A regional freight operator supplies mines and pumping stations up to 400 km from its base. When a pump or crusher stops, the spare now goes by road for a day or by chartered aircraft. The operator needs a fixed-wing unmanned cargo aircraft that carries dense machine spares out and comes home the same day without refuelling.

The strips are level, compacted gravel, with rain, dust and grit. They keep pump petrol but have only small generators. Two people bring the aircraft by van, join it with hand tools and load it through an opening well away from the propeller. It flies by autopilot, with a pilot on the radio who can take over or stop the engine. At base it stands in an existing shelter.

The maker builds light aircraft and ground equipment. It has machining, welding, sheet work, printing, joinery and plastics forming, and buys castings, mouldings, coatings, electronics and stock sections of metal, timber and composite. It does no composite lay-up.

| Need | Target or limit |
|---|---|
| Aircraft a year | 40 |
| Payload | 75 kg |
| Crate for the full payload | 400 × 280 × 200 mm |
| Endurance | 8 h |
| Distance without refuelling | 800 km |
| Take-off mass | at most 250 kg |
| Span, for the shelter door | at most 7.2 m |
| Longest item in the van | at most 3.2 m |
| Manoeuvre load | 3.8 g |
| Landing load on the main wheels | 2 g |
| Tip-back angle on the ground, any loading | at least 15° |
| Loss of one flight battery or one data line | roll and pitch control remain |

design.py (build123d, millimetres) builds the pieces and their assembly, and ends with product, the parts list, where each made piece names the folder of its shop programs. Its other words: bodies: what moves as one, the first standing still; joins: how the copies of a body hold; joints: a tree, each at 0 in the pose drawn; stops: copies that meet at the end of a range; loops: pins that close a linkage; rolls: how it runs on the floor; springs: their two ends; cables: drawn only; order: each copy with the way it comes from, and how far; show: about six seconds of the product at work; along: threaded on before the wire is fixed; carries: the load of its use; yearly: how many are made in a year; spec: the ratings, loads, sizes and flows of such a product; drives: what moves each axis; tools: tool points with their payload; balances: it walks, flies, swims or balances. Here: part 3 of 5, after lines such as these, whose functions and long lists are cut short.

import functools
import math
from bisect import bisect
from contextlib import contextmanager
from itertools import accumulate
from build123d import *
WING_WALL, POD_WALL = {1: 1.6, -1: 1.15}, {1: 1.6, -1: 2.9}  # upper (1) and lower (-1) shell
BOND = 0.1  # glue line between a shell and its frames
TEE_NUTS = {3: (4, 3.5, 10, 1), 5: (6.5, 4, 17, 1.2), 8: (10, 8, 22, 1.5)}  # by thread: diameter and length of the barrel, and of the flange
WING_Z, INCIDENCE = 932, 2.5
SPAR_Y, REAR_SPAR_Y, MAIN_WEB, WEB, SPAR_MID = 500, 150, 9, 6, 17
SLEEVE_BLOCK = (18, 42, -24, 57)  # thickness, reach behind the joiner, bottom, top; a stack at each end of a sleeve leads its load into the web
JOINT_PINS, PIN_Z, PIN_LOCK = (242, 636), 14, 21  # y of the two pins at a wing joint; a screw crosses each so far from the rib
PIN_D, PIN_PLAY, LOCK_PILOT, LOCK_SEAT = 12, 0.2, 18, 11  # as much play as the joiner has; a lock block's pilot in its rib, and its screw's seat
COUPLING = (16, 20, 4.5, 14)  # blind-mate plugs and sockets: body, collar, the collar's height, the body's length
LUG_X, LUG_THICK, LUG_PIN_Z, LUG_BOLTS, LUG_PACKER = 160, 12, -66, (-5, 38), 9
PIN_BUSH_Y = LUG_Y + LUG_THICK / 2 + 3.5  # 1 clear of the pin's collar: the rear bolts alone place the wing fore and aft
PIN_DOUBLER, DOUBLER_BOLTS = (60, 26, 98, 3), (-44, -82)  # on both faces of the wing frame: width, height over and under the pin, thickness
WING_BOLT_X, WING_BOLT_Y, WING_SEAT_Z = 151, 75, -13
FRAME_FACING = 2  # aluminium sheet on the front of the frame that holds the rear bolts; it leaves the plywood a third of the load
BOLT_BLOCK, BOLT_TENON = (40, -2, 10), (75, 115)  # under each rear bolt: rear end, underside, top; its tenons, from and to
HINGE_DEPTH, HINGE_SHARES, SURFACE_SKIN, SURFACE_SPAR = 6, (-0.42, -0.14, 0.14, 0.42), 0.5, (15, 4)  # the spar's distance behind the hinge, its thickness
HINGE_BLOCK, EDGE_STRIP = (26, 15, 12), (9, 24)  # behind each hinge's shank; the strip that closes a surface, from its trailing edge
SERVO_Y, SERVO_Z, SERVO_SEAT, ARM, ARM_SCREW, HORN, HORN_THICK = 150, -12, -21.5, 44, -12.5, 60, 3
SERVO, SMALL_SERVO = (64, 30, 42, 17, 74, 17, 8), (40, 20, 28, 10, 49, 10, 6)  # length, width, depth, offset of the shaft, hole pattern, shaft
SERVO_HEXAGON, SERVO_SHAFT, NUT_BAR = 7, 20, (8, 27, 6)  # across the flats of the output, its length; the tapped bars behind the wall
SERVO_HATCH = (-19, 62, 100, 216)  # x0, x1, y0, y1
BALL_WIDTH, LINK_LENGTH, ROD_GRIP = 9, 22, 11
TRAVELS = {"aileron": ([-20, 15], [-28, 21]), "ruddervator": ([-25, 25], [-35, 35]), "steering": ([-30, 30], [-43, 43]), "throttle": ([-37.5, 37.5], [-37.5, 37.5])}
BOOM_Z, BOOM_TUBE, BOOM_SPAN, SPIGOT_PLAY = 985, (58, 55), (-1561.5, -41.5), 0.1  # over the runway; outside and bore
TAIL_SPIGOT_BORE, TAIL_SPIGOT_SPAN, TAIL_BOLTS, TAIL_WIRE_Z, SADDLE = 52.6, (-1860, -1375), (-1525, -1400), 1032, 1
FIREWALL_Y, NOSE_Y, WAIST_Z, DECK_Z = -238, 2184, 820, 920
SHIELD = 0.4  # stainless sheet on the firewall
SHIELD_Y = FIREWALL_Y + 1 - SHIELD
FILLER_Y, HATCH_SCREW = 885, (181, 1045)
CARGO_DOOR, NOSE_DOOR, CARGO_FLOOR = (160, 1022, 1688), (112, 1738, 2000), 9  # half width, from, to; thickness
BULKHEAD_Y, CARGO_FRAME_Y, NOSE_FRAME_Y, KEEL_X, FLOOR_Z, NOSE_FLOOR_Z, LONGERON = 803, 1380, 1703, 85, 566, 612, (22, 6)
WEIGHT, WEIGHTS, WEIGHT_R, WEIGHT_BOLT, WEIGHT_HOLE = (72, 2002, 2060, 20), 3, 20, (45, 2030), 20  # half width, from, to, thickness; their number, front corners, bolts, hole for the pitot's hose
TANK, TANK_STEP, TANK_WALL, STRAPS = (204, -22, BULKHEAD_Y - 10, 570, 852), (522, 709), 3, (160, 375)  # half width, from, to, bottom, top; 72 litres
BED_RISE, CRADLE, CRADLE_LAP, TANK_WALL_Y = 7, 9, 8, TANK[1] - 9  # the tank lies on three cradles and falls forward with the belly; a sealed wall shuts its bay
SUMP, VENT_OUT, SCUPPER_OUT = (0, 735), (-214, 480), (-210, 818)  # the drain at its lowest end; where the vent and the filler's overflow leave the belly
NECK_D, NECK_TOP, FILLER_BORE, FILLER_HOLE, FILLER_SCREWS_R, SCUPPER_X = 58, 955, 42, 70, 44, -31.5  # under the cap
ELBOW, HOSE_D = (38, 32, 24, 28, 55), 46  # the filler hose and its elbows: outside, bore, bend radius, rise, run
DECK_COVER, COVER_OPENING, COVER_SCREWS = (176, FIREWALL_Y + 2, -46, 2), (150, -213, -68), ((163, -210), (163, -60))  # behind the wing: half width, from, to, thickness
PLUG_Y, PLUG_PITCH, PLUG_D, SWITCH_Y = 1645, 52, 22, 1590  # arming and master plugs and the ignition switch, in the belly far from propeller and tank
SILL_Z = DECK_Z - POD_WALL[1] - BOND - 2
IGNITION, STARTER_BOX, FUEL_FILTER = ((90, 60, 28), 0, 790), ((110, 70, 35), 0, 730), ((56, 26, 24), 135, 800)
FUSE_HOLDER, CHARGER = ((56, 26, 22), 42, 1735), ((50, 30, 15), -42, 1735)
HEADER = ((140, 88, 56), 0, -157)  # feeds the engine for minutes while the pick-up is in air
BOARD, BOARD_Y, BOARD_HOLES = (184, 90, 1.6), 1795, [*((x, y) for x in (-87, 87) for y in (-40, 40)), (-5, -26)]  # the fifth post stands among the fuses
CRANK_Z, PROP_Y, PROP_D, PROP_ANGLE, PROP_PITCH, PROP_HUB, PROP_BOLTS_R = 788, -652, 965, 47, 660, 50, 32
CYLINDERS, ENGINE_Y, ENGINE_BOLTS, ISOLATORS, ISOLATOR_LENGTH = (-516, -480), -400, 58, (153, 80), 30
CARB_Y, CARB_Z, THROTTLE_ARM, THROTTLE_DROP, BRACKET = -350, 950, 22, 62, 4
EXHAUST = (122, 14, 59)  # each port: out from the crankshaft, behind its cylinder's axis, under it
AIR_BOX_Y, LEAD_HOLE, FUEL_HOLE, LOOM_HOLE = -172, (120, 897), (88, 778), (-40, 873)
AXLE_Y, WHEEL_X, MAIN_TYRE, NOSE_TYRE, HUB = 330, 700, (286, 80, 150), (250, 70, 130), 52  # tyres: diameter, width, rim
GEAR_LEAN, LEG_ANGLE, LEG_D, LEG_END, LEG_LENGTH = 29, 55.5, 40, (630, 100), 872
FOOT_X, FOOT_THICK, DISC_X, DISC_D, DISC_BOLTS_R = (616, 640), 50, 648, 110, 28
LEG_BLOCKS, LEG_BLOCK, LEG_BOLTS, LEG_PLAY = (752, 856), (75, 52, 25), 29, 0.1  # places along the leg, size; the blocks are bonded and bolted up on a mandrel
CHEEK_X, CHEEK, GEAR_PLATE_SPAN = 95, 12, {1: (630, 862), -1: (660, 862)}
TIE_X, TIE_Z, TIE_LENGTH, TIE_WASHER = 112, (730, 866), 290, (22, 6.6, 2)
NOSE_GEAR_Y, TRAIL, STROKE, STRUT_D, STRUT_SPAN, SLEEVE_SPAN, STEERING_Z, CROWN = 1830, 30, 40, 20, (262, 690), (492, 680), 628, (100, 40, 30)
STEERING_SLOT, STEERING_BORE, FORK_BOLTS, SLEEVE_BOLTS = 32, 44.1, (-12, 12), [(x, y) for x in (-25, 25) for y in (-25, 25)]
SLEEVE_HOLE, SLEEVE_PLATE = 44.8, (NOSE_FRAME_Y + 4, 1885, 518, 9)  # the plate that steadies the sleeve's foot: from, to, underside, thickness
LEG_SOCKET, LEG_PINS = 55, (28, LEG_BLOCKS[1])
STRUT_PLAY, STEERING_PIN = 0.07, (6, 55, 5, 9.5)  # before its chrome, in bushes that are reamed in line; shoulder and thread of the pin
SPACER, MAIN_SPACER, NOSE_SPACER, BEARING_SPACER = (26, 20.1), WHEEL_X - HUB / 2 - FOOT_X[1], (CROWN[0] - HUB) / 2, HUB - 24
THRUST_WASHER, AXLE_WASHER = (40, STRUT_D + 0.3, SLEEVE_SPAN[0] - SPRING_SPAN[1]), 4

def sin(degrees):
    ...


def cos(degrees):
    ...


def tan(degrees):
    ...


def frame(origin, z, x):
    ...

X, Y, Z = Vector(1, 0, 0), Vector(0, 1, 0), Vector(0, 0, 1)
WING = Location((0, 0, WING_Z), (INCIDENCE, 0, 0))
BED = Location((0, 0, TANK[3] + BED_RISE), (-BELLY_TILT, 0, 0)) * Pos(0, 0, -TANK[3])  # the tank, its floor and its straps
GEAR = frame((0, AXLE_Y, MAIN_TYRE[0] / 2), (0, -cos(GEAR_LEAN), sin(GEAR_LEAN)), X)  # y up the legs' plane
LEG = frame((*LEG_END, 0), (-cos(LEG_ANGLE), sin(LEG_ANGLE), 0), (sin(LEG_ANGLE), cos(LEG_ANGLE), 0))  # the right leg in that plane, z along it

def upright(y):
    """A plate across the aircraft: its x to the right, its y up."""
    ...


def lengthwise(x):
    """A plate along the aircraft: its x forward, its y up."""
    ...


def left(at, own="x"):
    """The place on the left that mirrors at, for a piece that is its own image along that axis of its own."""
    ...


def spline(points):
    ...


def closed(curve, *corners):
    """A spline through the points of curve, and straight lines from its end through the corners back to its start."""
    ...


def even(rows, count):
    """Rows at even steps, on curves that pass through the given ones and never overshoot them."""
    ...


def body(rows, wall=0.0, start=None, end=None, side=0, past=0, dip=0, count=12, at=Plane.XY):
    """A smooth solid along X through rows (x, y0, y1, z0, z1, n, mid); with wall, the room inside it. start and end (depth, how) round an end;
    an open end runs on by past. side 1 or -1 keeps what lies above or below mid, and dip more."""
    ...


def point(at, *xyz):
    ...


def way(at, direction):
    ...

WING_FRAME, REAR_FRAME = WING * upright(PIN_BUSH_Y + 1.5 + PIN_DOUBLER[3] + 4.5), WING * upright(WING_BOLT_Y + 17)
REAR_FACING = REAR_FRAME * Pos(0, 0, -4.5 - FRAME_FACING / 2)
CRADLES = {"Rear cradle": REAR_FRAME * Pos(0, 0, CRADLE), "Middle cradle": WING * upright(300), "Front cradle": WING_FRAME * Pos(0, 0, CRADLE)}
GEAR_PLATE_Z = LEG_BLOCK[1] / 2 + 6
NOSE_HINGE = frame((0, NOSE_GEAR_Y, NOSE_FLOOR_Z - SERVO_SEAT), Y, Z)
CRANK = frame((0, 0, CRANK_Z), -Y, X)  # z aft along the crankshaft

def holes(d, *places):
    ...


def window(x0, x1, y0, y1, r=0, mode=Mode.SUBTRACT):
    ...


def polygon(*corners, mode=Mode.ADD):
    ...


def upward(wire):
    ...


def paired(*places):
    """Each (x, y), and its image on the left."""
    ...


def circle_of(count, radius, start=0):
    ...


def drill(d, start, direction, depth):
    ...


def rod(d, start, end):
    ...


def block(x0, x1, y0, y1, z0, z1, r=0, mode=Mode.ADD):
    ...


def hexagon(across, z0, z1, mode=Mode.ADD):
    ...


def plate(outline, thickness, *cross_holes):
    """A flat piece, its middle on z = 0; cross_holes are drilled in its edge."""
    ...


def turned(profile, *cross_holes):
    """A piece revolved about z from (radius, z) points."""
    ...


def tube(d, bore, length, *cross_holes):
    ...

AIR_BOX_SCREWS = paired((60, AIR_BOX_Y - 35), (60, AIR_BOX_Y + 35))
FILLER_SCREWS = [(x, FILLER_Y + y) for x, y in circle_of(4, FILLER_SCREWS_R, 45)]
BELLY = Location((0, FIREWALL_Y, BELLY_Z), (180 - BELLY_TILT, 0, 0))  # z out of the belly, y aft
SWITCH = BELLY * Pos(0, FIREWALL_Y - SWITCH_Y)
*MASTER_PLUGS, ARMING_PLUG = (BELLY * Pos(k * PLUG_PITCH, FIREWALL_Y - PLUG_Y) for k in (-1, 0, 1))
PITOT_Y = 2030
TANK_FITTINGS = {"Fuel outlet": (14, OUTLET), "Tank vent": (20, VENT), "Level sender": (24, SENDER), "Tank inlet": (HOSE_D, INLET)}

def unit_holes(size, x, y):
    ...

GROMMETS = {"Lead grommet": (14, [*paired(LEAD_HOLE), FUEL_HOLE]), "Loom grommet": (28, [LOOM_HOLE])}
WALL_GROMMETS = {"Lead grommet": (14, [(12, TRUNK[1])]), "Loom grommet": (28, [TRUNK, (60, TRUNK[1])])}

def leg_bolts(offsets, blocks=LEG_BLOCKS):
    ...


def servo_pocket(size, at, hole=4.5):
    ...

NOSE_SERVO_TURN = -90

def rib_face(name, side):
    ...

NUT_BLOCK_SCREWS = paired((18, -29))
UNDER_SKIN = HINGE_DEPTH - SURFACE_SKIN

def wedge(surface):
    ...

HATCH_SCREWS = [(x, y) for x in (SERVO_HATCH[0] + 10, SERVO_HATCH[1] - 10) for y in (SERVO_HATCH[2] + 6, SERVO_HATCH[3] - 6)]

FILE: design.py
def make_servo_frame():
    x0, x1, y0, y1 = SERVO_HATCH
    with BuildSketch() as outline:
        window(x0, x1 + 10, y0 - 10, y1 + 10, 3, Mode.ADD)
        window(x0 - 10, x1 - 5, y0 + 12, y1 - 12, 4)
        holes(TEE_NUTS[3][0], *HATCH_SCREWS)
    return plate(outline, 4)


def make_servo_cover():
    x0, x1, y0, y1 = SERVO_HATCH
    with BuildSketch() as outline:
        window(x0 + 1, x1 - 1, y0 + 1, y1 - 1, 7, Mode.ADD)
        window(x0 - 10, 14, y0 + 13, y1 - 22, 3)
        holes(3.4, *HATCH_SCREWS)
    return plate(outline, 1.2)

# ---------------------------------------------------------------- turned fittings: profiles as (radius, z)
def locating_pin_profile(grip):
    """An M10 tail for a plate grip thick, a collar on z = 0, and a nose with a lead-in."""
    nose, tail = (PIN_D - PIN_PLAY) / 2, grip + 16
    return [(0, -tail), (4, -tail), (5, 1 - tail), (5, 0), (9, 0), (9, 2.5), (nose, 2.5), (nose, 31), (4.5, 35), (0, 35)]


PIN_HOLES = [(6, (0, -PIN_D / 2, PIN_LOCK), Y, PIN_D)]  # for the lock screw, and for a tommy bar while the nut is tightened


def make_locating_pin(grip):
    return turned(locating_pin_profile(grip), *PIN_HOLES)


def pin_bush_profile():
    length = 10.5 + 2 * PIN_DOUBLER[3]
    return [(6, 0.8), (6.8, 0), (13, 0), (13, 1.5), (8.97, 1.5), (8.97, length - 0.5), (8.47, length), (6, length)]


def wing_bush_profile():
    """Carries a rear wing bolt from its cone washer down to the seat."""
    return [(5.5, WING_SEAT_Z), (9.5, WING_SEAT_Z), (10, WING_SEAT_Z + 0.5), (10, BOLT_BLOCK[2]), (26, BOLT_BLOCK[2]), (26, 17), (13, 25), (5.5, 25)]


def axle_profile():
    """The head bears on z = 0; the seats are for 6004 bearings, the end is M12."""
    seat = FOOT_X[1] - FOOT_X[0] + MAIN_SPACER + HUB - 0.5
    return [(0, -8), (14.5, -8), (15, -7.5), (15, 0), (9.99, 0), (9.99, seat - 1), (9.5, seat), (6, seat), (6, seat + 19), (5, seat + 20), (0, seat + 20)]


def spacer_profile(d, bore, length):
    return [(bore / 2, 0), (d / 2 - 0.3, 0), (d / 2, 0.3), (d / 2, length - 0.3), (d / 2 - 0.3, length), (bore / 2, length)]


def shaft_profile(d, length):
    return [(0, 0), (d / 2 - 0.5, 0), (d / 2, 0.5), (d / 2, length - 0.5), (d / 2 - 0.5, length), (0, length)]


def sleeve_profile():
    """The nose leg's flanged sleeve, with a seat for a bush at each end."""
    (z0, z1), flange = SLEEVE_SPAN, NOSE_FLOOR_Z - 9
    outside = [(21.5, z0), (22, z0 + 0.5), (22, flange - 8), (45, flange - 8), (45, flange), (22, flange), (22, z1 - 0.5), (21.5, z1)]
    return [(r, z - z0) for r, z in (*outside, (13.5, z1), (13, z1 - 0.5), (13, z1 - 25), (11, z1 - 25), (11, z0 + 25), (13, z0 + 25), (13, z0 + 0.5), (13.5, z0))]


AXLE_HOLES = [(4, (-15, 0, -4), X, 30)]  # for a tommy bar


def make_axle():
    return turned(axle_profile(), *AXLE_HOLES)


def make_axle_washer():
    with BuildSketch() as outline:
        Circle(SPACER[0] / 2)
        holes(12.5, (0, 0))
    return plate(outline, AXLE_WASHER)


# ---------------------------------------------------------------- landing gear
def foot_outline():
    """In the legs' plane: a post for the axle, and a socket that leans toward the pod."""
    half = LEG_D / 2 + 6
    socket = [tuple(point(LEG, x, 0, s))[:2] for x, s in ((half, -8), (half, LEG_SOCKET), (-half, LEG_SOCKET))]
    knee = (FOOT_X[0], socket[2][1] - (FOOT_X[0] - socket[2][0]) * tan(LEG_ANGLE))
    with BuildSketch() as outline:
        polygon((FOOT_X[0], -32), (FOOT_X[1], -32), (FOOT_X[1], 70), *socket, knee)
        fillet(outline.vertices().sort_by_distance((FOOT_X[1], 70))[0], 12)
        fillet(outline.vertices().sort_by_distance(knee)[0], 12)
        fillet([*outline.vertices().group_by(Axis.Y)[0], outline.vertices().sort_by_distance(socket[0])[0]], 4)
    return outline


FOOT_HOLES = [(sum(FOOT_X) / 2, 20), (sum(FOOT_X) / 2, -20), tuple(point(LEG, 0, 0, LEG_PINS[0]))[:2]]


def make_foot():
    with BuildPart() as piece:
        add(plate(foot_outline(), FOOT_THICK))
        drill(LEG_D, LEG.position, way(LEG, Z), LEG_SOCKET + 1)
        drill(20, (FOOT_X[0], 0, 0), X, FOOT_X[1] - FOOT_X[0])
        for at in FOOT_HOLES:
            drill(6.6, (*at, FOOT_THICK / 2), -Z, FOOT_THICK)
    return piece.part


LEG_PIN_HOLES = [(6.2, (0, -LEG_D / 2, s), Y, LEG_D) for s in LEG_PINS]


def make_leg():
    return tube(LEG_D - LEG_PLAY, LEG_D - 12, LEG_LENGTH, *LEG_PIN_HOLES)


def leg_block_outline():
    with BuildSketch() as outline:
        Rectangle(*LEG_BLOCK[:2])
    return outline


LEG_BLOCK_HOLES = [(d, (x, -k * LEG_BLOCK[1] / 2, 0), Y * k, depth * LEG_BLOCK[1]) for d, x, k, depth in ((9, LEG_BOLTS, 1, 1), (9, -LEG_BOLTS, 1, 1), (6.6, 0, 1, 0.2), (6, 0, -1, 0.2))]


def make_leg_block():
    return plate(leg_block_outline(), LEG_BLOCK[2], (LEG_D, (0, 0, -LEG_BLOCK[2] / 2), Z, LEG_BLOCK[2]), *LEG_BLOCK_HOLES)


def make_brake_disc():
    with BuildSketch() as outline:
        Circle(DISC_D / 2)
        holes(42, (0, 0))
        holes(5.5, *circle_of(4, DISC_BOLTS_R, 45))
        holes(6, *circle_of(12, 46, 15))
    return plate(outline, 3)


def make_nose_sleeve():
    with BuildPart() as piece:
        add(turned(sleeve_profile()))
        with BuildSketch(Plane.YZ):
            with Locations((0, STEERING_Z - SLEEVE_SPAN[0])):
                SlotOverall(STEERING_SLOT, 6.2)  # its ends stop the steering at 39 degrees, past the servo's travel
        extrude(amount=30, both=True, mode=Mode.SUBTRACT)
        for at in SLEEVE_BOLTS:
            drill(6, (*at, NOSE_FLOOR_Z - 9 - SLEEVE_SPAN[0]), -Z, 8)
    return piece.part


STRUT_SLOT = (STEERING_Z - STROKE / 2 - STRUT_SPAN[0], STROKE - 0.1, 6.1)  # middle, between centres, width; its ends limit the stroke


def make_nose_strut():
    with BuildPart() as piece:
        rod(STRUT_D - STRUT_PLAY, (0, 0, 0), (0, 0, STRUT_SPAN[1] - STRUT_SPAN[0]))
        with BuildSketch(Plane.YZ):
            with Locations((0, STRUT_SLOT[0])):
                SlotCenterToCenter(*STRUT_SLOT[1:], 90)
        extrude(amount=STRUT_D, both=True, mode=Mode.SUBTRACT)
        drill(6.2, (0, -STRUT_D / 2, CROWN[2] / 2), Y, STRUT_D)
    return piece.part


PIN_SEAT = -30  # x of the flat under the steering pin's head


def steering_arm_outline():
    with BuildSketch() as outline:
        Circle(31)
        with Locations((0, -HORN / 2)):
            SlotCenterToCenter(HORN, 16, 90)
        fillet([v for v in outline.vertices() if -35 < v.Y < -25], 8)
        window(PIN_SEAT - 5, PIN_SEAT, -15, 15)
    return outline


def make_steering_arm():
    return plate(steering_arm_outline(), 14, (STEERING_BORE, (0, 0, 7), -Z, 14), (4, (0, -HORN, 7), -Z, 14),
                 (STEERING_PIN[0], (PIN_SEAT, 0, 0), X, STEERING_PIN[1]), (STEERING_PIN[2], (0, 0, 0), X, 32))


def make_fork_crown():
    width, depth, high = CROWN
    with BuildPart() as piece:
        block(-width / 2, width / 2, -depth / 2, depth / 2, 0, high)
        drill(STRUT_D, (0, 0, 0), Z, high)
        drill(6.2, (0, -depth / 2, high / 2), Y, depth)
        for k in (1, -1):
            for y in FORK_BOLTS:
                drill(6, (k * width / 2, y, high / 2), X * -k, 20)
    return piece.part


def make_fork_plate():
    top, axle = STRUT_SPAN[0] + CROWN[2], Vector(-TRAIL, NOSE_TYRE[0] / 2)
    with BuildSketch() as outline:
        polygon((CROWN[1] / 2 + 2, top), (-CROWN[1] / 2 - 2, top), axle + Vector(-19.7, 3), axle + Vector(19.4, -4.5), (CROWN[1] / 2 + 2, STRUT_SPAN[0]))
        fillet(outline.vertices().group_by(Axis.Y)[-1], 4)
        with Locations(axle):
            Circle(20)
        holes(20, axle)
        holes(6.6, *((y, top - CROWN[2] / 2) for y in FORK_BOLTS))
    return plate(outline, 5)


# ---------------------------------------------------------------- engine mount
ENGINE_SCREWS = paired((ENGINE_BOLTS, ENGINE_BOLTS), (ENGINE_BOLTS, -ENGINE_BOLTS))
ISOLATOR_PLACES = paired(ISOLATORS, (ISOLATORS[0], -ISOLATORS[1]))
PLATE_Y = SHIELD_Y - ISOLATOR_LENGTH - 4
STANDOFF = (18, 10, PLATE_Y - 4 - ENGINE_Y)


def make_engine_plate():
    with BuildSketch() as outline:
        RectangleRounded(2 * ENGINE_BOLTS + 36, 2 * ENGINE_BOLTS + 36, 16)
        for (x0, z0), (x1, z1) in zip(ENGINE_SCREWS, ISOLATOR_PLACES):
            add(Face(SlotCenterPoint(((x0 + x1) / 2, (z0 + z1) / 2), (x1, z1), 36, mode=Mode.PRIVATE).wire()))
        holes(104, (0, 0))
        holes(9, *ENGINE_SCREWS, *ISOLATOR_PLACES)
    return plate(outline, 8)


def make_crush_plate():
    with BuildSketch() as outline:
        Circle(46)
        holes(20.3, (0, 0))
        holes(8.5, *circle_of(6, PROP_BOLTS_R))
    return plate(outline, 8)


BRACKET_SCREWS = [(CARB_Y + k * 24, CARB_Z + 16) for k in (1, -1)]


def make_throttle_bracket():
    with BuildSketch() as outline:
        window(CARB_Y - 34, CARB_Y + 42, CARB_Z - THROTTLE_DROP - 17, CARB_Z + 25, 6, Mode.ADD)
        window(CARB_Y - 5, CARB_Y + 5, CARB_Z - 5, CARB_Z + 40, 4)
        holes(4.5, *BRACKET_SCREWS)
        servo_pocket(SMALL_SERVO, Location((CARB_Y, CARB_Z - THROTTLE_DROP)), 4)
    return plate(outline, BRACKET)


def make_power_board():
    """The bare board."""
    with BuildPart() as piece:
        block(-BOARD[0] / 2, BOARD[0] / 2, -BOARD[1] / 2, BOARD[1] / 2, 0, BOARD[2])
        for at in BOARD_HOLES:
            drill(3.2, (*at, 0), Z, BOARD[2])
    return piece.part


# ---------------------------------------------------------------- bought parts
def make_screw(d, length, button=False):
    """ISO 4762, or ISO 7380 with a button head."""
    head, high, key = {3: (5.7, 1.65, 2), 4: (7.6, 2.2, 2.5), 5: (9.5, 2.75, 3), 6: (10.5, 3.3, 4), 8: (14, 4.4, 5)}[d] if button else {3: (5.5, 3, 2.5), 4: (7, 4, 3), 5: (8.5, 5, 4), 6: (10, 6, 5), 8: (13, 8, 6), 10: (16, 10, 8)}[d]
    crown = [(head / 2, 0.15 * high), (0.42 * head, 0.58 * high), (0.24 * head, high)] if button else [(head / 2, 0.9 * high), (0.45 * head, high)]
    with BuildPart() as piece:
        add(turned([(0, -length), (0.4 * d, -length), (d / 2, 0.1 * d - length), (d / 2, 0), (head / 2, 0), *crown, (0, high)]))
        hexagon(key, 0.45 * high, high, Mode.SUBTRACT)
    return piece.part


def make_stud(d, length):
    return turned([(r, -z) for r, z in shaft_profile(d, length)])


def make_tapping_screw(length):
    return turned([(0, -length), (0.3, -length), (1.45, 2.3 - length), (1.45, 0), (2.75, 0), (2.75, 1.4), (1.8, 2.4), (0, 2.4)])


NUTS = {3: (5.5, 2.4, 4), 4: (7, 3.2, 5), 6: (10, 5.2, 7), 8: (13, 6.8, 9.2), 10: (16, 8.4, 11.4), 12: (18, 10.8, 14.4)}  # lock nuts: across flats, hexagon, overall
WASHERS = {6: (12, 6.4, 1.6), 8: (16, 8.4, 1.6), 10: (20, 10.5, 2)}  # ISO 7089
LOCK_WASHER = (13.5, 8.7, 2.5)  # DIN 25201, a pair for M8


def make_nut(d):
    across, high, overall = NUTS[d]
    with BuildPart() as piece:
        hexagon(across, 0, high)
        add(Solid.make_cone(0.47 * across, 0.4 * across, overall - high, Plane.XY.offset(high)))
        drill(d, (0, 0, 0), Z, overall)
    return piece.part


def make_tee_nut(d):
    """The prongs on its flange are left off"""
    barrel, length, flange, thickness = TEE_NUTS[d]
    return turned([(d / 2, -thickness), (flange / 2, -thickness), (flange / 2, 0), (barrel / 2, 0), (barrel / 2, length), (d / 2, length)])


def make_plug():
    """A keyed, locking circular connector. The socket in a 12 hole and the plug coupled to it are one piece"""
    return turned([(0, -12), (6, -12), (6, 0), (7.25, 0), (7.25, 10), (5, 14), (0, 14)])


def make_coupling(male):
    """Half of a blind-mate connector, which closes as its joint slides home. Its collar bears on z = 0; its key and its floating insert are not drawn"""
    body, collar, high, length = COUPLING
    face = [(5.9, high), (5.9, high + 8), (4.4, high + 10), (0, high + 10)] if male else [(7.5, high), (6, high - 1.5), (6, high - 10.5), (0, high - 10.5)]
    return turned([(0, -length), (body / 2, -length), (body / 2, 0), (collar / 2, 0), (collar / 2, high), *face])


PLUG_TERMINALS = [(k * 5.5, 0, -26) for k in (1, -1)]


def make_arming_plug():
    """A panel socket with two solder cups, and the link plug that closes it; they are one piece"""
    with BuildPart() as piece:
        add(turned([(0, -18), (PLUG_D / 2, -18), (PLUG_D / 2, 0), (14, 0), (14, 3), (11, 3), (11, 20), (9, 22), (0, 22)]))
        for x, y, z in PLUG_TERMINALS:
            rod(7, (x, y, z), (x, y, -18))
    return piece.part


def make_saddle_washer():
    """Its flat on z = 0, its hollow on the boom's tube."""
    radius = BOOM_TUBE[0] / 2
    return turned([(3.2, -3), (8, -3), (8, 0), (3.2, 0)], (2 * radius, (-10, 0, -radius - SADDLE), X, 20))


def make_levelling_washer():
    """A ball washer in its seat, which takes up the wing frame's lean; they are one piece"""
    d, bore, _ = TIE_WASHER
    with BuildPart() as piece:
        add(tube(d, bore, 6).moved(Pos(0, 0, -2)))
        split(bisect_by=Plane(Rot(INCIDENCE, 0, 0)), keep=Keep.TOP)
    return piece.part


def make_shoulder_screw():
    d, length, thread, tail = STEERING_PIN
    with BuildPart() as piece:
        add(turned([(0, -length - tail), (thread / 2, -length - tail), (thread / 2, -length), (d / 2 - 0.015, -length), (d / 2 - 0.015, 0), (5, 0), (5, 4.5), (0, 4.5)]))
        hexagon(3, 2, 4.5, Mode.SUBTRACT)
    return piece.part


def make_unit(size):
    """A boxed unit with an ear at each end."""
    length, width, high = size
    with BuildPart() as piece:
        block(-length / 2, length / 2, -width / 2, width / 2, 0, high, 4)
        block(-length / 2 - 10, length / 2 + 10, -7, 7, 0, 2, 3)
        for x, y in unit_holes(size, 0, 0):
            drill(3.2, (x, y, 0), Z, 2)
    return piece.part


def make_battery(size):
    with BuildPart() as piece:
        block(-size[0] / 2, size[0] / 2, -size[1] / 2, size[1] / 2, 0, size[2], 4)
    return piece.part


def make_strap(half, z0, z1, radius, width):
    """A closed loop of webbing with its buckle on top."""
    with BuildPart() as piece:
        with BuildSketch(Plane.XY.offset(-width / 2)):
            window(-half - 1.2, half + 1.2, z0 - 1.2, z1 + 1.2, radius + 1.2, Mode.ADD)
            window(-half, half, z0, z1, radius)
            window(half / 3 - 14, half / 3 + 14, z1 + 1, z1 + 7, mode=Mode.ADD)
        extrude(amount=width)
    return piece.part


def make_battery_strap(size):
    return make_strap(size[1] / 2, -9, size[2], 0, 20)


def make_servo(size):
    """Its flange bears on z = 0; the shaft's axis is z."""
    length, width, depth, offset, hole_x, hole_y, shaft = size
    with BuildPart() as piece:
        block(offset - length / 2, offset + length / 2, -width / 2, width / 2, -depth, 12, 2)
        block(offset - hole_x / 2 - 4.5, offset + hole_x / 2 + 4.5, -width / 2, width / 2, 0, 3, 2)
        rod(width - 6, (0, 0, 12), (0, 0, 15))
        drill(shaft + 0.05, (0, 0, 3), Z, 12)
        for x, y in servo_screws(size):
            drill(4.3, (x, y, 0), Z, 3)
    return piece.part


def make_servo_output():
    with BuildPart() as piece:
        rod(SERVO[6], (0, 0, 0), (0, 0, SERVO_SHAFT - 7))
        hexagon(SERVO_HEXAGON, SERVO_SHAFT - 7, SERVO_SHAFT)
    return piece.part


def servo_screws(size):
    return [(size[3] + i * size[4] / 2, j * size[5] / 2) for i in (1, -1) for j in (1, -1)]


def make_lever(shaft, z0):
    """A shaft with its lever, as the throttle and its servo have them."""
    with BuildPart() as piece:
        rod(shaft, (0, 0, z0), (0, 0, 23))
        with BuildSketch(Plane.XY.offset(17)):
            with Locations((THROTTLE_ARM / 2, 0)):
                SlotCenterToCenter(THROTTLE_ARM, 11)
            holes(4, (THROTTLE_ARM, 0))
        extrude(amount=6)
    return piece.part


def make_link():
    with BuildPart() as piece:
        rod(12, (0, 0, -3), (0, 0, 3))
        rod(8, (4.6, 0, 0), (LINK_LENGTH, 0, 0))
        Sphere(4.02, mode=Mode.SUBTRACT)
        drill(4, (LINK_LENGTH, 0, 0), -X, 13)
    return piece.part


def make_ball():
    with BuildPart() as piece:
        Sphere(4)
        rod(5.2, (0, 0, -BALL_WIDTH / 2), (0, 0, BALL_WIDTH / 2))
        drill(4.05, (0, 0, -5), Z, 10)
    return piece.part


def make_hinge_fork():
    """The ribs on its shank, which key it in the glue, are left off"""
    with BuildPart() as piece:
        for k in (1, -1):
            rod(8, (1.55 * k, 0, 0), (4 * k, 0, 0))
            block(*sorted((1.55 * k, 4 * k)), 0, 5, -1.5, 1.5)
        block(-4, 4, 4.2, 5, -1.5, 1.5)
        rod(3, (-4, 0, 0), (4, 0, 0))
        rod(5, (0, 4.2, 0), (0, 5 + WEB + HINGE_BLOCK[2], 0))
    return piece.part


def make_hinge_eye():
    with BuildPart() as piece:
        rod(8, (-1.5, 0, 0), (1.5, 0, 0))
        block(-1.5, 1.5, -5, 0, -2, 2)
        rod(5, (0, -4.3, 0), (0, -sum(SURFACE_SPAR) - HINGE_BLOCK[2], 0))
        drill(3.05, (-1.5, 0, 0), X, 3)
    return piece.part


def make_rim(tyre, braked):
    seat, half = tyre[2] / 2, tyre[1] / 2 - 14
    inboard = [(21.5, -HUB / 2), (21.5, DISC_X + 3 - WHEEL_X), (36, DISC_X + 3 - WHEEL_X), (36, DISC_X + 15 - WHEEL_X), (27, -HUB / 2)] if braked else [(27, -HUB / 2)]
    band = [(seat - 3, -half - 3), (seat + 7, -half - 3), (seat + 7, -half), (seat, -half), (seat, half), (seat + 7, half), (seat + 7, half + 3), (seat - 3, half + 3)]
    bore = 20.99  # N7, for 6004 bearings
    hub = [(27, HUB / 2), (bore, HUB / 2), (bore, HUB / 2 - 12), (18.5, HUB / 2 - 12), (18.5, 12 - HUB / 2), (bore, 12 - HUB / 2), (bore, -HUB / 2)]
    spokes = [(seat - 42, (x, y, -3), Z, 6) for x, y in circle_of(5, (seat + 24) / 2)]
    bolts = [(5, (x, y, DISC_X + 3 - WHEEL_X), Z, 11) for x, y in circle_of(4, DISC_BOLTS_R, 45) if braked]
    return turned([*inboard, (27, -3), (seat - 3, -3), *band, (seat - 3, 3), (27, 3), *hub], *spokes, *bolts)


def make_tyre(tyre):
    outer, width, seat, half = tyre[0] / 2, tyre[1] / 2, tyre[2] / 2, tyre[1] / 2 - 14
    tread = [(seat + 7.5, half), ((seat + outer) / 2, width), (outer - 11, 0.72 * width)]
    with BuildPart() as piece:
        with BuildSketch(Plane.XZ):
            add(upward(closed([*map(Vector, tread), Vector(outer, 0), *(Vector(r, -z) for r, z in tread[::-1])], Vector(seat, -half), Vector(seat, half))))
            for z in (-11, 11):
                window(outer - 5, outer + 1, z - 1.5, z + 1.5)
        revolve(axis=Axis.Z)
    return piece.part


def make_caliper():
    """In the legs' plane, behind the right axle."""
    with BuildPart() as piece:
        block(FOOT_X[0] + 2, FOOT_X[1], -28, 28, FOOT_THICK / 2, 44, 4)
        block(FOOT_X[0] + 10, DISC_X + 9, -22, 22, 40, 66, 4)
        rod(30, (FOOT_X[0] - 14, 0, 52), (FOOT_X[0] + 12, 0, 52))
        block(DISC_X - 0.2, DISC_X + 3.2, -30, 30, 30, DISC_D / 2 + 2, mode=Mode.SUBTRACT)
        for at in FOOT_HOLES[:2]:
            drill(6, (*at, FOOT_THICK / 2), Z, 15)
    return piece.part


def make_crankcase():
    """With the starter-generator, the reed block, the intake and the carburettor; z = 0 is the crankshaft."""
    up = CARB_Z - CRANK_Z
    with BuildPart() as piece:
        rod(104, (0, ENGINE_Y, 0), (0, PLATE_Y - 16, 0))
        rod(118, (0, ENGINE_Y, 0), (0, -572, 0))
        block(-ENGINE_BOLTS - 13, ENGINE_BOLTS + 13, ENGINE_Y - 22, ENGINE_Y, -ENGINE_BOLTS - 13, ENGINE_BOLTS + 13)
        block(-65, 65, -568, -428, -54, 54, 8)
        add(Solid.make_cone(44, 27, 36, Plane((0, -572, 0), z_dir=-Y)))
        block(-48, 48, -572, -478, 50, 78, 8)
        block(-40, 40, -562, -488, 78, 100, 10)
        intake = Edge.make_spline([(0, -528, 98), (0, -495, 140), (0, CARB_Y - 34, up)], [Z, Y])
        add(Solid.sweep(Face(Wire.make_circle(21, Plane((0, -528, 98)))), intake))
        block(-26, 26, CARB_Y - 36, CARB_Y + 35, up - 25, up + 25, 4)
        rod(40, (0, CARB_Y, up), (0, CARB_Y + 47, up))
        rod(9, (-20, CARB_Y + 18, up - 10), (-44, CARB_Y + 18, up - 10))
        for x, y in paired((39, -486), (39, -564)):
            rod(11, (x, y, 70), (x, y, 85))
        drill(35.1, (0, -608, 0), Y, 110)
        drill(6.05, (26, CARB_Y, up), -X, 46)
        for x, z in ENGINE_SCREWS:
            drill(8, (x, ENGINE_Y, z), -Y, 22)
        for y, z in BRACKET_SCREWS:
            drill(4, (26, y, z - CRANK_Z), -X, 12)
    return piece.part


def make_cylinder():
    """z runs out from the crankshaft, x aft."""
    with BuildPart() as piece:
        block(-48, 48, -48, 48, 65, 76, 10)
        rod(96, (0, 0, 76), (0, 0, 196))
        for k in range(13):
            block(-72, 66, -59, 59, 82 + 9 * k, 86 + 9 * k, 26)
        rod(50, (30, 0, EXHAUST[0]), (72, 0, EXHAUST[0]))
        add(Solid.make_sphere(25, Plane((72, 0, EXHAUST[0]), z_dir=X), angle1=0, angle2=90).intersect(Solid.make_cylinder(30, 16, Plane((72, 0, EXHAUST[0]), z_dir=X))))
    return piece.part


def make_exhaust_stub():
    """Under a cylinder, z down; it turns the gas outward, along x, and away from the propeller's hub."""
    bend = [Vector(50 * (1 - cos(a)), 0, 25 + 50 * sin(a)) for a in (0, 20, 40)]
    path = Wire([Edge.make_line((0, 0, 0), bend[0]), Edge.make_three_point_arc(*bend), Edge.make_line(bend[2], bend[2] + Vector(sin(40), 0, cos(40)) * 12)])
    with BuildPart() as piece:
        block(-24, 24, -28, 28, 0, 4, 8)
        drill(34, (0, 0, 0), Z, 4)
        add(Solid.sweep(Face(Wire.make_circle(18), [Wire.make_circle(17)]), path))
    return piece.part


def make_cylinder_head():
    with BuildPart() as piece:
        block(-76, 76, -58, 58, 196, 238, 30)
        for k in range(-5, 6):
            block(-80, 80, 10 * k - 2.75, 10 * k + 2.75, 206, 240, mode=Mode.SUBTRACT)
        rod(24, (0, 0, 200), (0, 0, 240))
    return piece.part


def make_plug_cap():
    with BuildPart() as piece:
        rod(22, (0, 0, 0), (0, 0, 28))
        rod(15, (0, 0, 17), (0, 52, 17))
    return piece.part


def make_crankshaft():
    """z runs aft from the wing's trailing edge; the flange and spigot take a six-bolt propeller."""
    face = -PROP_Y - PROP_HUB / 2
    return turned([(0, 499), (17.5, 499), (17.5, 608.5), (30, 608.5), (45, face - 15), (45, face), (10, face), (10, face + 72), (8, face + 74), (0, face + 74)],
                  *((8, (x, y, face), -Z, 16) for x, y in circle_of(6, PROP_BOLTS_R)))


def make_propeller():
    """z runs aft; seen from behind it turns to the left."""
    rows = [(24, 29, -29, 34), (70, 34, -38, 27), (130, 46, -52, 18), (210, 52, -52, 13), (300, 50, -46, 10), (380, 38, -38, 7.5), (440, 16, -32, 5.5), (PROP_D / 2, -14, -28, 3)]  # radius, both edges, thickness
    sections = []
    for r, lead, trail, thick in even(rows, 14):
        twist = math.atan(PROP_PITCH / (2 * math.pi * math.hypot(r, 150 * max(1 - r / 300, 0))))
        at = Plane((r, 0, 0), (0, math.cos(twist), -math.sin(twist)), X)
        faces = [[(lead - (lead - trail) * (1 - cos(a)) / 2, k * thick / 2 * sin(a) * (1 + 0.3 * cos(a))) for a in (0, 35, 60, 90, 120, 150, 180)] for k in (1, -1)]
        sections.append(Wire([spline([at.from_local_coords(p) for p in face]) for face in faces]))
    blade = Solid.make_loft(sections)
    with BuildPart() as piece:
        rod(96, (0, 0, -PROP_HUB / 2), (0, 0, PROP_HUB / 2))
        add([blade, blade.rotate(Axis.Z, 180)])
        for d, at in ((20.1, (0, 0)), *((8.3, p) for p in circle_of(6, PROP_BOLTS_R))):
            drill(d, (*at, -30), Z, 60)
    return piece.part


def make_isolator():
    return turned([(4, 0), (20, 0), (20, 2), (17, ISOLATOR_LENGTH / 2), (20, ISOLATOR_LENGTH - 2), (20, ISOLATOR_LENGTH), (4, ISOLATOR_LENGTH), (4, ISOLATOR_LENGTH - 12),
                   (0, ISOLATOR_LENGTH - 12), (0, 12), (4, 12)])


def make_air_box():
    with BuildPart() as piece:
        block(-52, 52, -60, 60, 0, 52, 6)
        block(-68, 68, -45, 45, 0, 2, 4)
        block(-9, 9, 52, 60, 52, 84)
        rod(40, (0, -60, CARB_Z - DECK_Z - DECK_COVER[3]), (0, -72, CARB_Z - DECK_Z - DECK_COVER[3]))
        for x, y in AIR_BOX_SCREWS:
            drill(3.2, (x, y - AIR_BOX_Y, 0), Z, 2)
    return piece.part


def make_hose_clip():
    with BuildPart() as piece:
        add(tube(47.4, 45.96, 9))
        block(-31, -23.4, -10, 10, 0, 9, 2)
    return piece.part


def elbow(sense):
    """A hose stub that leaves z = 0 along z and ends along y; with sense -1, against them."""
    d, bore, radius, rise, run = ELBOW
    bend = [Vector(0, radius * (1 - cos(a)), rise - radius * (1 - sin(a))) * sense for a in (0, 45, 90)]
    path = Wire([Edge.make_line((0, 0, 0), bend[0]), Edge.make_three_point_arc(*bend), Edge.make_line(bend[2], Vector(0, run, rise) * sense)])
    add(Solid.sweep(Face(Wire.make_circle(d / 2), [Wire.make_circle(bore / 2)]), path))


def make_filler_neck():
    """Its flange bears under the sill, on z = 0. A scupper round the neck catches what runs over, and drains by a nipple."""
    top, bore, flange, cup = NECK_TOP - SILL_Z + 2, ELBOW[1] / 2, FILLER_SCREWS_R + 6, FILLER_HOLE / 2 - 0.3
    with BuildPart() as piece:
        add(turned([(bore, -3), (flange, -3), (flange, 0), (cup, 0), (cup, top - 4), (cup - 1, top - 4), (cup - 1, 2), (NECK_D / 2, 2), (NECK_D / 2, top),
                    (FILLER_BORE / 2, top), (FILLER_BORE / 2, 12), (bore, 0)]))
        elbow(-1)
        rod(6, (SCUPPER_X, 0, -3), (SCUPPER_X, 0, -13))
        drill(4, (SCUPPER_X, 0, -13), Z, 16)
        for x, y in FILLER_SCREWS:
            drill(3.4, (x, y - FILLER_Y, 0), -Z, 3)
    return piece.part


def make_tank_inlet():
    seat, lip, bore = HOSE_D / 2 + 0.02, -TANK_WALL - 0.4, ELBOW[1] / 2
    with BuildPart() as piece:
        add(turned([(bore, -8), (seat - 1, -8), (seat + 0.6, lip), (seat, lip), (seat, 0), (seat + 5, 0), (seat + 5, 3), (bore, 3)]))
        elbow(1)
    return piece.part


def make_fuel_cap():
    bore = FILLER_BORE / 2 - 0.05
    with BuildPart() as piece:
        add(turned([(0, -16), (bore - 1, -16), (bore, -15), (bore, 0), (30, 0), (34, 12), (34, 26), (31, 29), (22, 29), (22, 25), (0, 25)]))
        block(-20, 20, -4, 4, 24, 29, 2)
    return piece.part


def make_port(d, probe, bore=0):
    """A push-in tank fitting: its flange on z = 0, its tube or probe inside. The rubber grommet, whose lip catches behind the wall, is drawn as part of it"""
    seat, lip, stem = d / 2 + 0.02, -TANK_WALL - 0.4, max(bore / 2 + 1, 4)
    return turned([(bore / 2, -probe), (stem, -probe), (stem, -8), (seat - 1, -8), (seat + 0.6, lip), (seat, lip), (seat, 0), (d / 2 + 4, 0), (d / 2 + 4, 4), (stem, 4), (stem, 16), (bore / 2, 16)])


def make_grommet(d):
    """A flanged sleeve for a hole d in the firewall."""
    return turned([(d / 2 - 1.8, -12.5), (d / 2 - 0.05, -12.5), (d / 2 - 0.05, 0), (d / 2 + 3, 0), (d / 2 + 3, 2), (d / 2 - 1.8, 2)])


def make_pitot():
    with BuildPart() as piece:
        rod(11.9, (0, 0, 0), (0, 0, -112))
        rod(8, (0, 0, -104), (0, 95, -104))
        drill(2, (0, 95, -104), -Y, 20)
    return piece.part


def make_plain_nut(d, across, high):
    with BuildPart() as piece:
        hexagon(across, 0, high)
        drill(d, (0, 0, 0), Z, high)
    return piece.part


def make_toggle():
    """Its body bears on z = 0."""
    with BuildPart() as piece:
        block(-6.5, 6.5, -5, 5, -11, 0)
        block(-5, 5, -0.4, 0.4, -16, -11)
        rod(6, (0, 0, 0), (0, 0, 7))
        rod(3, (0, 0, 7), (0, 0, 17))
    return piece.part


# ---------------------------------------------------------------- the aircraft, in its order of assembly
class Line:
    """Notes each copy's place, body, joins and step. While hand is -1, all that is put is mirrored to the left."""

    def __init__(self):
        self.places, self.bodies, self.joins, self.steps, self.joints, self.loops, self.drives = {}, {"airframe": []}, [], [], [], [], []
        self.hand, self.body = 1, "airframe"

    @property
    def side(self):
        return "right" if self.hand > 0 else "left"

    def hands(self):
        for self.hand in (1, -1):
            yield self.side.title()
        self.hand = 1

    def xyz(self, vector):
        v = Vector(vector)
        return [round(c, 4) + 0.0 for c in (v.X * self.hand, v.Y, v.Z)]

    def copy(self, name, at, own="z", body=None, **joins):
        """One copy. joins: glue=[copies], press=[copies] and so on."""
        self.places.setdefault(name, []).append(at if self.hand > 0 else left(at, own))
        copy = f"{name}-{len(self.places[name])}"
        self.bodies.setdefault(body or self.body, []).append(copy)
        self.joins += [[copy, other, how] for how, others in joins.items() for other in others]
        return copy

    def step(self, copies, come=Z, travel=80, **words):
        moves = {"path": [self.xyz(move) for move in come]} if isinstance(come, list) else {"from": self.xyz(come), "travel": travel}
        self.steps.append({"put": list(copies), **(words or (moves if self.steps else {}))})

    def put(self, name, at, come=Z, travel=80, own="z", body=None, **joins):
        self.step([copy := self.copy(name, at, own, body, **joins)], come, travel)
        return copy

    def several(self, name, places, come=Z, travel=80, own="z", **joins):
        self.step(copies := [self.copy(name, at, own, **joins) for at in places], come, travel)
        return copies

    @contextmanager
    def group(self, name, come=Z, travel=80, body=None):
        outer, self.steps, self.body = (self.steps, self.body), [], body or self.body
        yield
        steps, (self.steps, self.body) = self.steps, outer
        first = not self.steps
        self.steps.append({"group": name, "steps": steps})
        self.steps.append({"put": [f"@{name}"]}) if first else self.step([f"@{name}"], come, travel)

    def screws(self, d, length, at, places=((0, 0),), washer=False, grip=None, button=False, locked=False):
        """Screws whose heads bear on the plane at; with grip, lock nuts so far behind it. Those with no lock nut or lock washer take thread locker."""
        seats, up, lift = [at * Pos(*p) for p in places], way(at, Z), LOCK_WASHER[2] if locked else WASHERS[d][2] if washer else 0
        if lift:
            self.several(f"{'Lock washer' if locked else 'Washer'} M{d}", seats, up, 10, "x")
        name = "Tapping screw" if d == 2.9 else f"{'Button screw' if button else 'Screw'} M{d}x{length}"
        self.several(name, [seat * Pos(0, 0, lift) for seat in seats], up, length + 2, "x")
        if grip:
            self.nuts(d, [seat * Pos(0, 0, -grip) * Rot(180, 0, 0) for seat in seats], length - grip + 2, washer)

    def nuts(self, d, seats, travel, washer=False):
        if washer:
            self.several(f"Washer M{d}", seats, way(seats[0], Z), travel, "x")
        self.several(f"Nut M{d}", [seat * Pos(0, 0, WASHERS[d][2] if washer else 0) for seat in seats], way(seats[0], Z), travel, "x")

    def tee_nuts(self, d, wood, at, places):
        """Driven into the wood along z of at, which lies on its far face."""
        self.several(f"Tee nut M{d}", [at * Pos(*p) for p in places], way(at, -Z), 10, "x", press=[wood])

    def joint(self, name, on, at, axis, kind="hinge", **words):
        """The axis is mirrored as a turn is, so that left and right move alike."""
        self.joints.append({"name": name, "type": kind, "on": on, "moves": name, "at": self.xyz(at), "axis": self.xyz(axis * self.hand), **words})


line = Line()


def facing(origin, z, x=X):
    return frame(origin, z, x if abs(Vector(z).dot(x)) < 0.9 else Y)


def fit_unit(name, size, at, shelf=None, thickness=0):
    """On a shelf it is screwed into tee nuts, on the thick firewall into the wood."""
    ears = unit_holes(size, 0, 0)
    if shelf:
        line.tee_nuts(3, shelf, at * Pos(0, 0, -thickness), ears)
    line.put(name, at, way(at, Z), 30, "x")
    line.screws(*((3, 12 if thickness > 6 else 8) if shelf else (2.9, 13)), at * Pos(0, 0, 2), ears)

def fit_servo(name, hinge, wall, thickness, turn=0):
    """A servo in its pocket in the wall, screwed into two bars that are bonded behind it; and its arm."""
    at, arm, along = hinge * frame((SERVO_SEAT, SERVO_Y, SERVO_Z), X, Y) * Rot(0, 0, turn), hinge * frame((-HORN_THICK / 2, SERVO_Y, SERVO_Z), X, -Z), way(hinge, X)
    body = f"{name} servo"
    line.several("Nut bar", [at * Pos(x, 0, -thickness) for x, _ in servo_screws(SERVO)[::2]], -along, 90 if "ruddervator" in name else 45, "y", glue=[wall])
    line.step(servo := [line.copy("Servo case", at, "y"), line.copy("Servo output", arm * Pos(0, 0, 3 - SERVO_SHAFT), "y", body)], along, 60)
    line.screws(4, 20 if thickness > 6 else 16, at * Pos(0, 0, 3), servo_screws(SERVO))
    with line.group(f"{name} servo arm", along, 20, body):
        line.put("Servo arm", arm, clamp=servo[1:])
        line.screws(3, 12, arm * facing((ARM_SCREW, 6, 0), Y))
    line.joint(body, "airframe", arm.position, along, range=TRAVELS[name.split()[-1]][1])
    line.drives.append({"joint": body, "by": servo, "rated": 6, "peak": 11, "speed": 300})


def fit_pushrod(name, driver, driven, start, end, along, rod_name, lengths):
    """A rod with a jam nut and a ball link at each end, screwed to both levers. start and end are the balls' centres."""
    run, body = (end - start).normalized(), f"{name} rod"
    ends = [(frame(start, along, run), driver), (frame(end, along, -run), driven)]
    with line.group(body, along, 25, body):
        line.put(rod_name, facing(start + run * ROD_GRIP, run if rod_name == "Pushrod" else -run, along), own="x")
        for at, lever in ends:
            line.put("Jam nut", at * facing((LINK_LENGTH, 0, 0), X, Y), -way(at, X), 16, "x")
            line.step([line.copy("Ball link", at), line.copy("Link ball", at, body=lever)], -way(at, X), 15)
    for (at, line.body), (length, grip) in zip(ends, lengths):
        line.screws(4, length, at * Pos(0, 0, BALL_WIDTH / 2), grip=grip)
    line.body = "airframe"
    line.joint(body, driver, start, along, "ball")
    line.loops.append({"between": [body, driven], "type": "ball", "at": line.xyz(end), "axis": line.xyz(along)})


def fit_linkage(name, hinge, horn_screw):
    x = HORN_THICK / 2 + BALL_WIDTH / 2
    fit_pushrod(name, f"{name} servo", name, point(hinge, x, SERVO_Y, SERVO_Z - ARM), point(hinge, x, 0, -HORN), way(hinge, X), "Pushrod", ((16, None), horn_screw))


def fit_servo_frame(seat, skin, up):
    wood = line.put("Servo frame", seat * Pos(0, 0, 2), up, glue=[skin])
    line.tee_nuts(3, wood, seat * Pos(0, 0, 4) * Rot(180, 0, 0), [(x, -y) for x, y in HATCH_SCREWS])


def fit_sleeve_blocks(inner, outer, ribs, web, layers):
    """A stack against the rib at each end of a sleeve."""
    blocks = []
    for name, last, k in ((inner, ribs[0], 1), (outer, ribs[1], -1)):
        for layer in range(layers):
            blocks.append(last := line.put("Sleeve block", WING * lengthwise(rib_face(name, k) + k * (layer + 0.5) * SLEEVE_BLOCK[0]), way(WING, Z), 110, glue=[last, web]))
    return blocks


def fit_hinge_blocks(at, face, k, surface, spar):
    """On a spar's face at y = face, ahead of it (k = 1) or behind it. Returns what each hinge's shank is bonded in."""
    places = [at * Pos(share * surface[0], 0, 0) * upright(face + k * HINGE_BLOCK[2] / 2) for share in HINGE_SHARES]
    return [[spar, wood] for wood in line.several("Hinge block", places, way(at, -Z), 40, "x", glue=[spar])]


def fit_surface(kind, hinge, surface, slope, sockets, seat):
    """An aileron or a ruddervator on its hinges, with its pushrod and the servo's cover."""
    name, at, (length, chord, _, count) = f"{line.side} {kind.lower()}", hinge * Rot(slope, 0, 0), surface
    down = way(at, -Z)
    with line.group(name, way(hinge, -Y), 40, name):
        top = line.put(f"{kind} upper skin", at * Pos(0, 0, UNDER_SKIN + SURFACE_SKIN / 2), own="x")
        web, edge = (line.put(f"{kind} {part}", at, down, own="x", glue=[top]) for part in ("spar", "edge strip"))
        blocks = fit_hinge_blocks(at, -sum(SURFACE_SPAR), -1, surface, web)
        spread, cheeks = [(length - 3) * (k / (count - 1) - 0.5) for k in range(count)], [k * (HORN_THICK + 3 + BOND) / 2 for k in (1, -1)]
        ribs = line.several(f"{kind} rib", [at * lengthwise(x) for x in spread + cheeks], down, glue=[top, web, edge])
        line.put(f"{kind} horn", at * lengthwise(0), [way(at, -Y) * 0.01, down * 100], glue=[top, web, *ribs[count:]])
        line.put(f"{kind} lower skin", at * Pos(0, -chord, UNDER_SKIN) * Rot(-wedge(surface), 0, 0) * Pos(0, 0, -SURFACE_SKIN / 2), down, 100, "x", glue=[web, edge, *ribs])
        for share, moving, fixed in zip(HINGE_SHARES, blocks, sockets):
            shift = Pos(share * length, 0, 0)
            line.step([line.copy("Hinge eye", at * shift, "x", glue=moving), line.copy("Hinge fork", hinge * shift, "x", "airframe", glue=fixed)], way(at, Y), 40)
    line.joint(name, "airframe", hinge.position, way(hinge, X), range=TRAVELS[kind.lower()][0])
    line.put("Servo cover", hinge * seat * Pos(0, 0, -0.6), way(hinge, -Z), 90)
    line.screws(3, 6, hinge * seat * Pos(0, 0, -1.2) * Rot(180, 0, 0), [(x, -y) for x, y in HATCH_SCREWS], button=True)
    fit_linkage(name, hinge, (20, BALL_WIDTH + HORN_THICK))


def fit_wheel(name, at, kind, spacer):
    """On an axle that points along z of at; at is the wheel's middle."""
    out = way(at, Z)
    line.put(f"{kind} spacer", at * Pos(0, 0, -HUB / 2 - spacer), out, 130, "x")
    with line.group(name, out, 130, name):
        line.step([rim := line.copy(f"{kind} rim", at, "x"), line.copy(f"{kind} tyre", at, "x")])
        for z, k in ((-HUB / 2, -1), (HUB / 2 - 12, 1)):
            carrier = "nose fork" if kind == "Nose" else "airframe"
            line.step([line.copy("Bearing outer ring", at * Pos(0, 0, z), "x", press=[rim]), line.copy("Bearing inner ring", at * Pos(0, 0, z), "x", carrier)], out * k, 50)
            if k < 0:
                line.put("Bearing spacer", at * Pos(0, 0, 12 - HUB / 2), out, 60, "x", carrier)
        if kind == "Main":
            line.put("Brake disc", at * Pos(0, 0, DISC_X + 1.5 - WHEEL_X), -out, 20, "x")
            line.screws(5, 12, at * Pos(0, 0, DISC_X - WHEEL_X) * Rot(180, 0, 0), circle_of(4, DISC_BOLTS_R, 45), button=True)
    line.joint(name, carrier, at.position, out)


def fit_axle_nut(at):
    line.put("Axle washer", at * Pos(0, 0, AXLE_WASHER / 2), way(at, Z), 25, "x")
    line.nuts(12, [at * Pos(0, 0, AXLE_WASHER)], 25)


def fit_gear_box(longeron, keels, cradle):
    """The legs' box, with the wing frame behind it and the bulkhead ahead, tied into one."""
    aft = way(GEAR, Z)
    rear = line.put("Rear gear plate", GEAR * Pos(0, 0, GEAR_PLATE_Z), glue=[longeron])
    line.several("Leg block", [at for s in LEG_BLOCKS for at in (GEAR * LEG * Pos(0, 0, s), left(GEAR * LEG * Pos(0, 0, s)))], -aft, 20, glue=[rear])
    webs = line.several("Gear web", [GEAR * frame((k * CHEEK_X, 0, 0), -X, Z) for k in (1, -1)], -aft, 20, glue=[rear])
    front = line.put("Front gear plate", GEAR * Pos(0, 0, -GEAR_PLATE_Z), -aft, 20, glue=[longeron, *webs])
    line.screws(8, 90, GEAR * Pos(0, 0, GEAR_PLATE_Z + 6), paired(*leg_bolts((LEG_BOLTS, -LEG_BOLTS))), True, 2 * GEAR_PLATE_Z + 12)
    cheeks = [line.several(name, [lengthwise(k * CHEEK_X) for k in (1, -1)], come, 20, glue=[wood]) for name, come, wood in (("Gear cheek", aft, rear), ("Front gear cheek", -aft, front))]
    with line.group("wing frame", way(WING, -Y), 80):
        wing_frame = line.put("Wing frame", WING_FRAME, glue=[longeron, cradle, *cheeks[0]])
        face = 4.5 + PIN_DOUBLER[3]
        for x in (LUG_X, -LUG_X):
            pin = WING_FRAME * Pos(x, LUG_PIN_Z)
            doublers = [line.put("Pin doubler", pin * Pos(0, 0, k * (face - PIN_DOUBLER[3] / 2)), way(pin, Z * k), 20, glue=[wing_frame]) for k in (1, -1)]
            line.put("Pin bush", WING * facing((x, PIN_BUSH_Y, LUG_PIN_Z), Y), way(WING, -Y), 20, glue=[wing_frame, *doublers])
            line.screws(6, 25, pin * Pos(0, 0, face), [(0, z) for z in DOUBLER_BOLTS], grip=2 * face)
        fit_unit("Header tank", HEADER[0], WING_FRAME * Pos(*HEADER[1:], -4.5) * Rot(0, 180, 0), wing_frame, 9)
    bulkhead = line.put("Bulkhead", upright(BULKHEAD_Y), Y, 20, glue=[longeron, *keels, *cheeks[1]])
    ties = paired(*((TIE_X, z) for z in TIE_Z))
    behind = [upright(point(WING_FRAME, 0, 0, 4.5).Y + (point(WING_FRAME, 0, 0, 4.5).Z - z) * tan(INCIDENCE)) * Pos(x, z) for x, z in ties]
    ahead = [facing((x, BULKHEAD_Y + 3, z), Y) for x, z in ties]
    line.several("Tie rod", [at * Pos(0, 0, 14) for at in behind], Y, TIE_LENGTH)
    for name, seats, high in (("Levelling washer", behind, 4), ("Tie washer", ahead, TIE_WASHER[2])):
        line.several(name, seats, way(seats[0], Z), 25)
        line.nuts(6, [at * Pos(0, 0, high) for at in seats], 25)
    return {"wing": wing_frame, "rear gear": rear, "front gear": front, "bulkhead": bulkhead}


def fit_pod_frames():
    with line.group("keel"):
        floor = line.put("Tank floor", BED * Pos(0, 0, FLOOR_Z + 2))
        cradles = [line.put(name, at, way(WING, -Z), 300, glue=[floor]) for name, at in CRADLES.items()]
        keels = line.several("Keel", [lengthwise(k * KEEL_X) for k in (1, -1)], way(WING, -Z), glue=[floor, *cradles])
        line.put("Sleeve plate", Pos(0, sum(SLEEVE_PLATE[:2]) / 2, SLEEVE_PLATE[2] + SLEEVE_PLATE[3] / 2), Z, 100, glue=keels)
        with line.group("tank", Z, 320):
            tank = line.put("Fuel tank", BED, rests=[floor])
            for name, (_, at) in TANK_FITTINGS.items():
                line.put(name, BED * Pos(*at, TANK[4]), way(BED, Z), 300, snap=[tank])
            line.put("Sump valve", BED * Pos(*SUMP, TANK[3]) * Rot(180, 0, 0), way(BED, -Z), 20, snap=[tank])
        for y in STRAPS:
            line.step([line.copy("Tank strap", BED * upright(y), tie=[tank])], in_place="tied")
        with line.group("nose floor", Z, 120):
            nose = line.put("Nose floor", Pos(0, 0, NOSE_FLOOR_Z - 4.5), glue=keels)
            with line.group("nose sleeve", -Z, 100):
                sleeve = line.put("Nose sleeve", Pos(0, NOSE_GEAR_Y, SLEEVE_SPAN[0]))
                for z, come in ((SLEEVE_SPAN[0], -Z), (SLEEVE_SPAN[1] - 25, Z)):
                    line.put("Strut bush", Pos(0, NOSE_GEAR_Y, z), come, 30, press=[sleeve])
            line.screws(6, 20, Pos(0, NOSE_GEAR_Y, NOSE_FLOOR_Z), SLEEVE_BOLTS, washer=True)
            fit_servo("nose steering", NOSE_HINGE, nose, 9, NOSE_SERVO_TURN)
            for name, (size, x, y) in (("Fuse holder", FUSE_HOLDER), ("Charger", CHARGER)):
                fit_unit(name, size, Pos(x, y, NOSE_FLOOR_Z), nose, 9)
            line.tee_nuts(8, nose, Pos(0, 0, NOSE_FLOOR_Z - 9), paired(WEIGHT_BOLT))
            for k in range(WEIGHTS):
                line.put("Trim weight", Pos(0, 0, NOSE_FLOOR_Z + (k + 0.5) * WEIGHT[3]), Z, 30)
            line.screws(8, 70, Pos(0, 0, NOSE_FLOOR_Z + WEIGHTS * WEIGHT[3]), paired(WEIGHT_BOLT), locked=True)
    with line.group("frames", Z, 480):
        longeron = line.put("Longeron", Pos(0, 0, WAIST_Z))
        frames = {"rear": line.put("Rear frame", REAR_FRAME, -X, 60, glue=[longeron, cradles[0]])}
        line.put("Rear frame facing", REAR_FACING, Y, 20, glue=[frames["rear"]])
        for name, y in (("Tank wall", TANK_WALL_Y), ("Cargo frame", CARGO_FRAME_Y), ("Nose frame", NOSE_FRAME_Y)):
            frames[name] = line.put(name, upright(y), -X, 60, glue=[longeron, *keels])
        for name, (_, places) in WALL_GROMMETS.items():
            line.several(name, [facing((x, TANK_WALL_Y - 2, z), -Y) for x, z in places], -Y, 20, glue=[frames["Tank wall"]])
        with line.group("gear box", -X, 60):
            frames |= fit_gear_box(longeron, keels, cradles[2])
        longerons = [longeron, line.put("Longeron", left(Pos(0, 0, WAIST_Z), "z"), -X, 60, glue=frames.values())]
        for _ in line.hands():
            line.put("Nut block", WING * Pos(WING_BOLT_X, WING_BOLT_Y, WING_SEAT_Z), way(WING, -Y), 40, "x")
            line.screws(6, 30, WING * facing((WING_BOLT_X, WING_BOLT_Y + 21.5 + FRAME_FACING, WING_SEAT_Z), Y), [(x, -z) for x, z in NUT_BLOCK_SCREWS], washer=True)
    with line.group("firewall", -Y, 80):
        firewall = line.put("Firewall", upright(FIREWALL_Y + 7), glue=[*keels, *longerons])
        line.put("Heat shield", upright(SHIELD_Y + SHIELD / 2), -Y, 10, glue=[firewall])
        for name, (_, places) in GROMMETS.items():
            line.several(name, [facing((x, SHIELD_Y, z), -Y) for x, z in places], -Y, 20, glue=[firewall])
        line.several("Isolator", [CRANK * Pos(*at, -SHIELD_Y) for at in ISOLATOR_PLACES], -Y, 10)
        line.screws(8, 25, facing((0, FIREWALL_Y + 13, CRANK_Z), Y), ISOLATOR_PLACES, washer=True)
        for name, (size, x, z), y, out in (("Ignition unit", IGNITION, FIREWALL_Y + 13, Y), ("Fuel filter", FUEL_FILTER, SHIELD_Y, -Y)):
            fit_unit(name, size, facing((x, y, z), out))
    line.put("Cargo floor", Pos(0, 0, FLOOR_Z + CARGO_FLOOR / 2), Z, 400, glue=keels)
    fit_unit("Starter controller", STARTER_BOX[0], upright(NOSE_FRAME_Y - 3) * Pos(*STARTER_BOX[1:]), frames["Nose frame"], 6)
    with line.group("belly", -Z, 360):
        line.put("Pod lower shell", Pos(), glue=[*keels, *longerons, *cradles, *frames.values(), firewall])
        down = way(BELLY, Z)
        line.put("Ignition switch", SWITCH * Pos(0, 0, -POD_WALL[-1]), -down, 330)
        line.put("Switch nut", SWITCH, down, 20)
        line.put("Arming plug", ARMING_PLUG, down, 30)
        line.several("Master plug", MASTER_PLUGS, down, 30)
        line.several("Socket nut", [at * Pos(0, 0, -POD_WALL[-1]) * Rot(180, 0, 0) for at in (*MASTER_PLUGS, ARMING_PLUG)], -down, 330)
    line.put("Pitot tube", Pos(0, PITOT_Y, NOSE_FLOOR_Z), -Z, 130, glue=[nose])
    return firewall, frames


def fit_main_gear():
    leg, axle = GEAR * LEG, GEAR * facing((0, 0, 0), X)
    for _ in line.hands():
        with line.group(f"{line.side} leg", way(leg, -Z), 300):
            line.put("Foot", GEAR)
            line.put("Leg", leg, way(leg, Z), 70, "x")
            line.screws(6, 60, GEAR * Pos(*FOOT_HOLES[2], FOOT_THICK / 2), grip=FOOT_THICK)
            line.put("Axle", axle * Pos(0, 0, FOOT_X[0]), -X, 140, "x")
            fit_wheel(f"{line.side} wheel", axle * Pos(0, 0, WHEEL_X), "Main", MAIN_SPACER)
            fit_axle_nut(axle * Pos(0, 0, WHEEL_X + HUB / 2))
            line.put("Brake caliper", GEAR, way(GEAR, Z), 40, "y")
            line.screws(6, 60, GEAR * Pos(0, 0, -FOOT_THICK / 2) * Rot(180, 0, 0), FOOT_HOLES[:2])
        line.screws(6, 70, GEAR * Pos(0, 0, GEAR_PLATE_Z + 6), leg_bolts((0,), LEG_BLOCKS[1:]), washer=True)
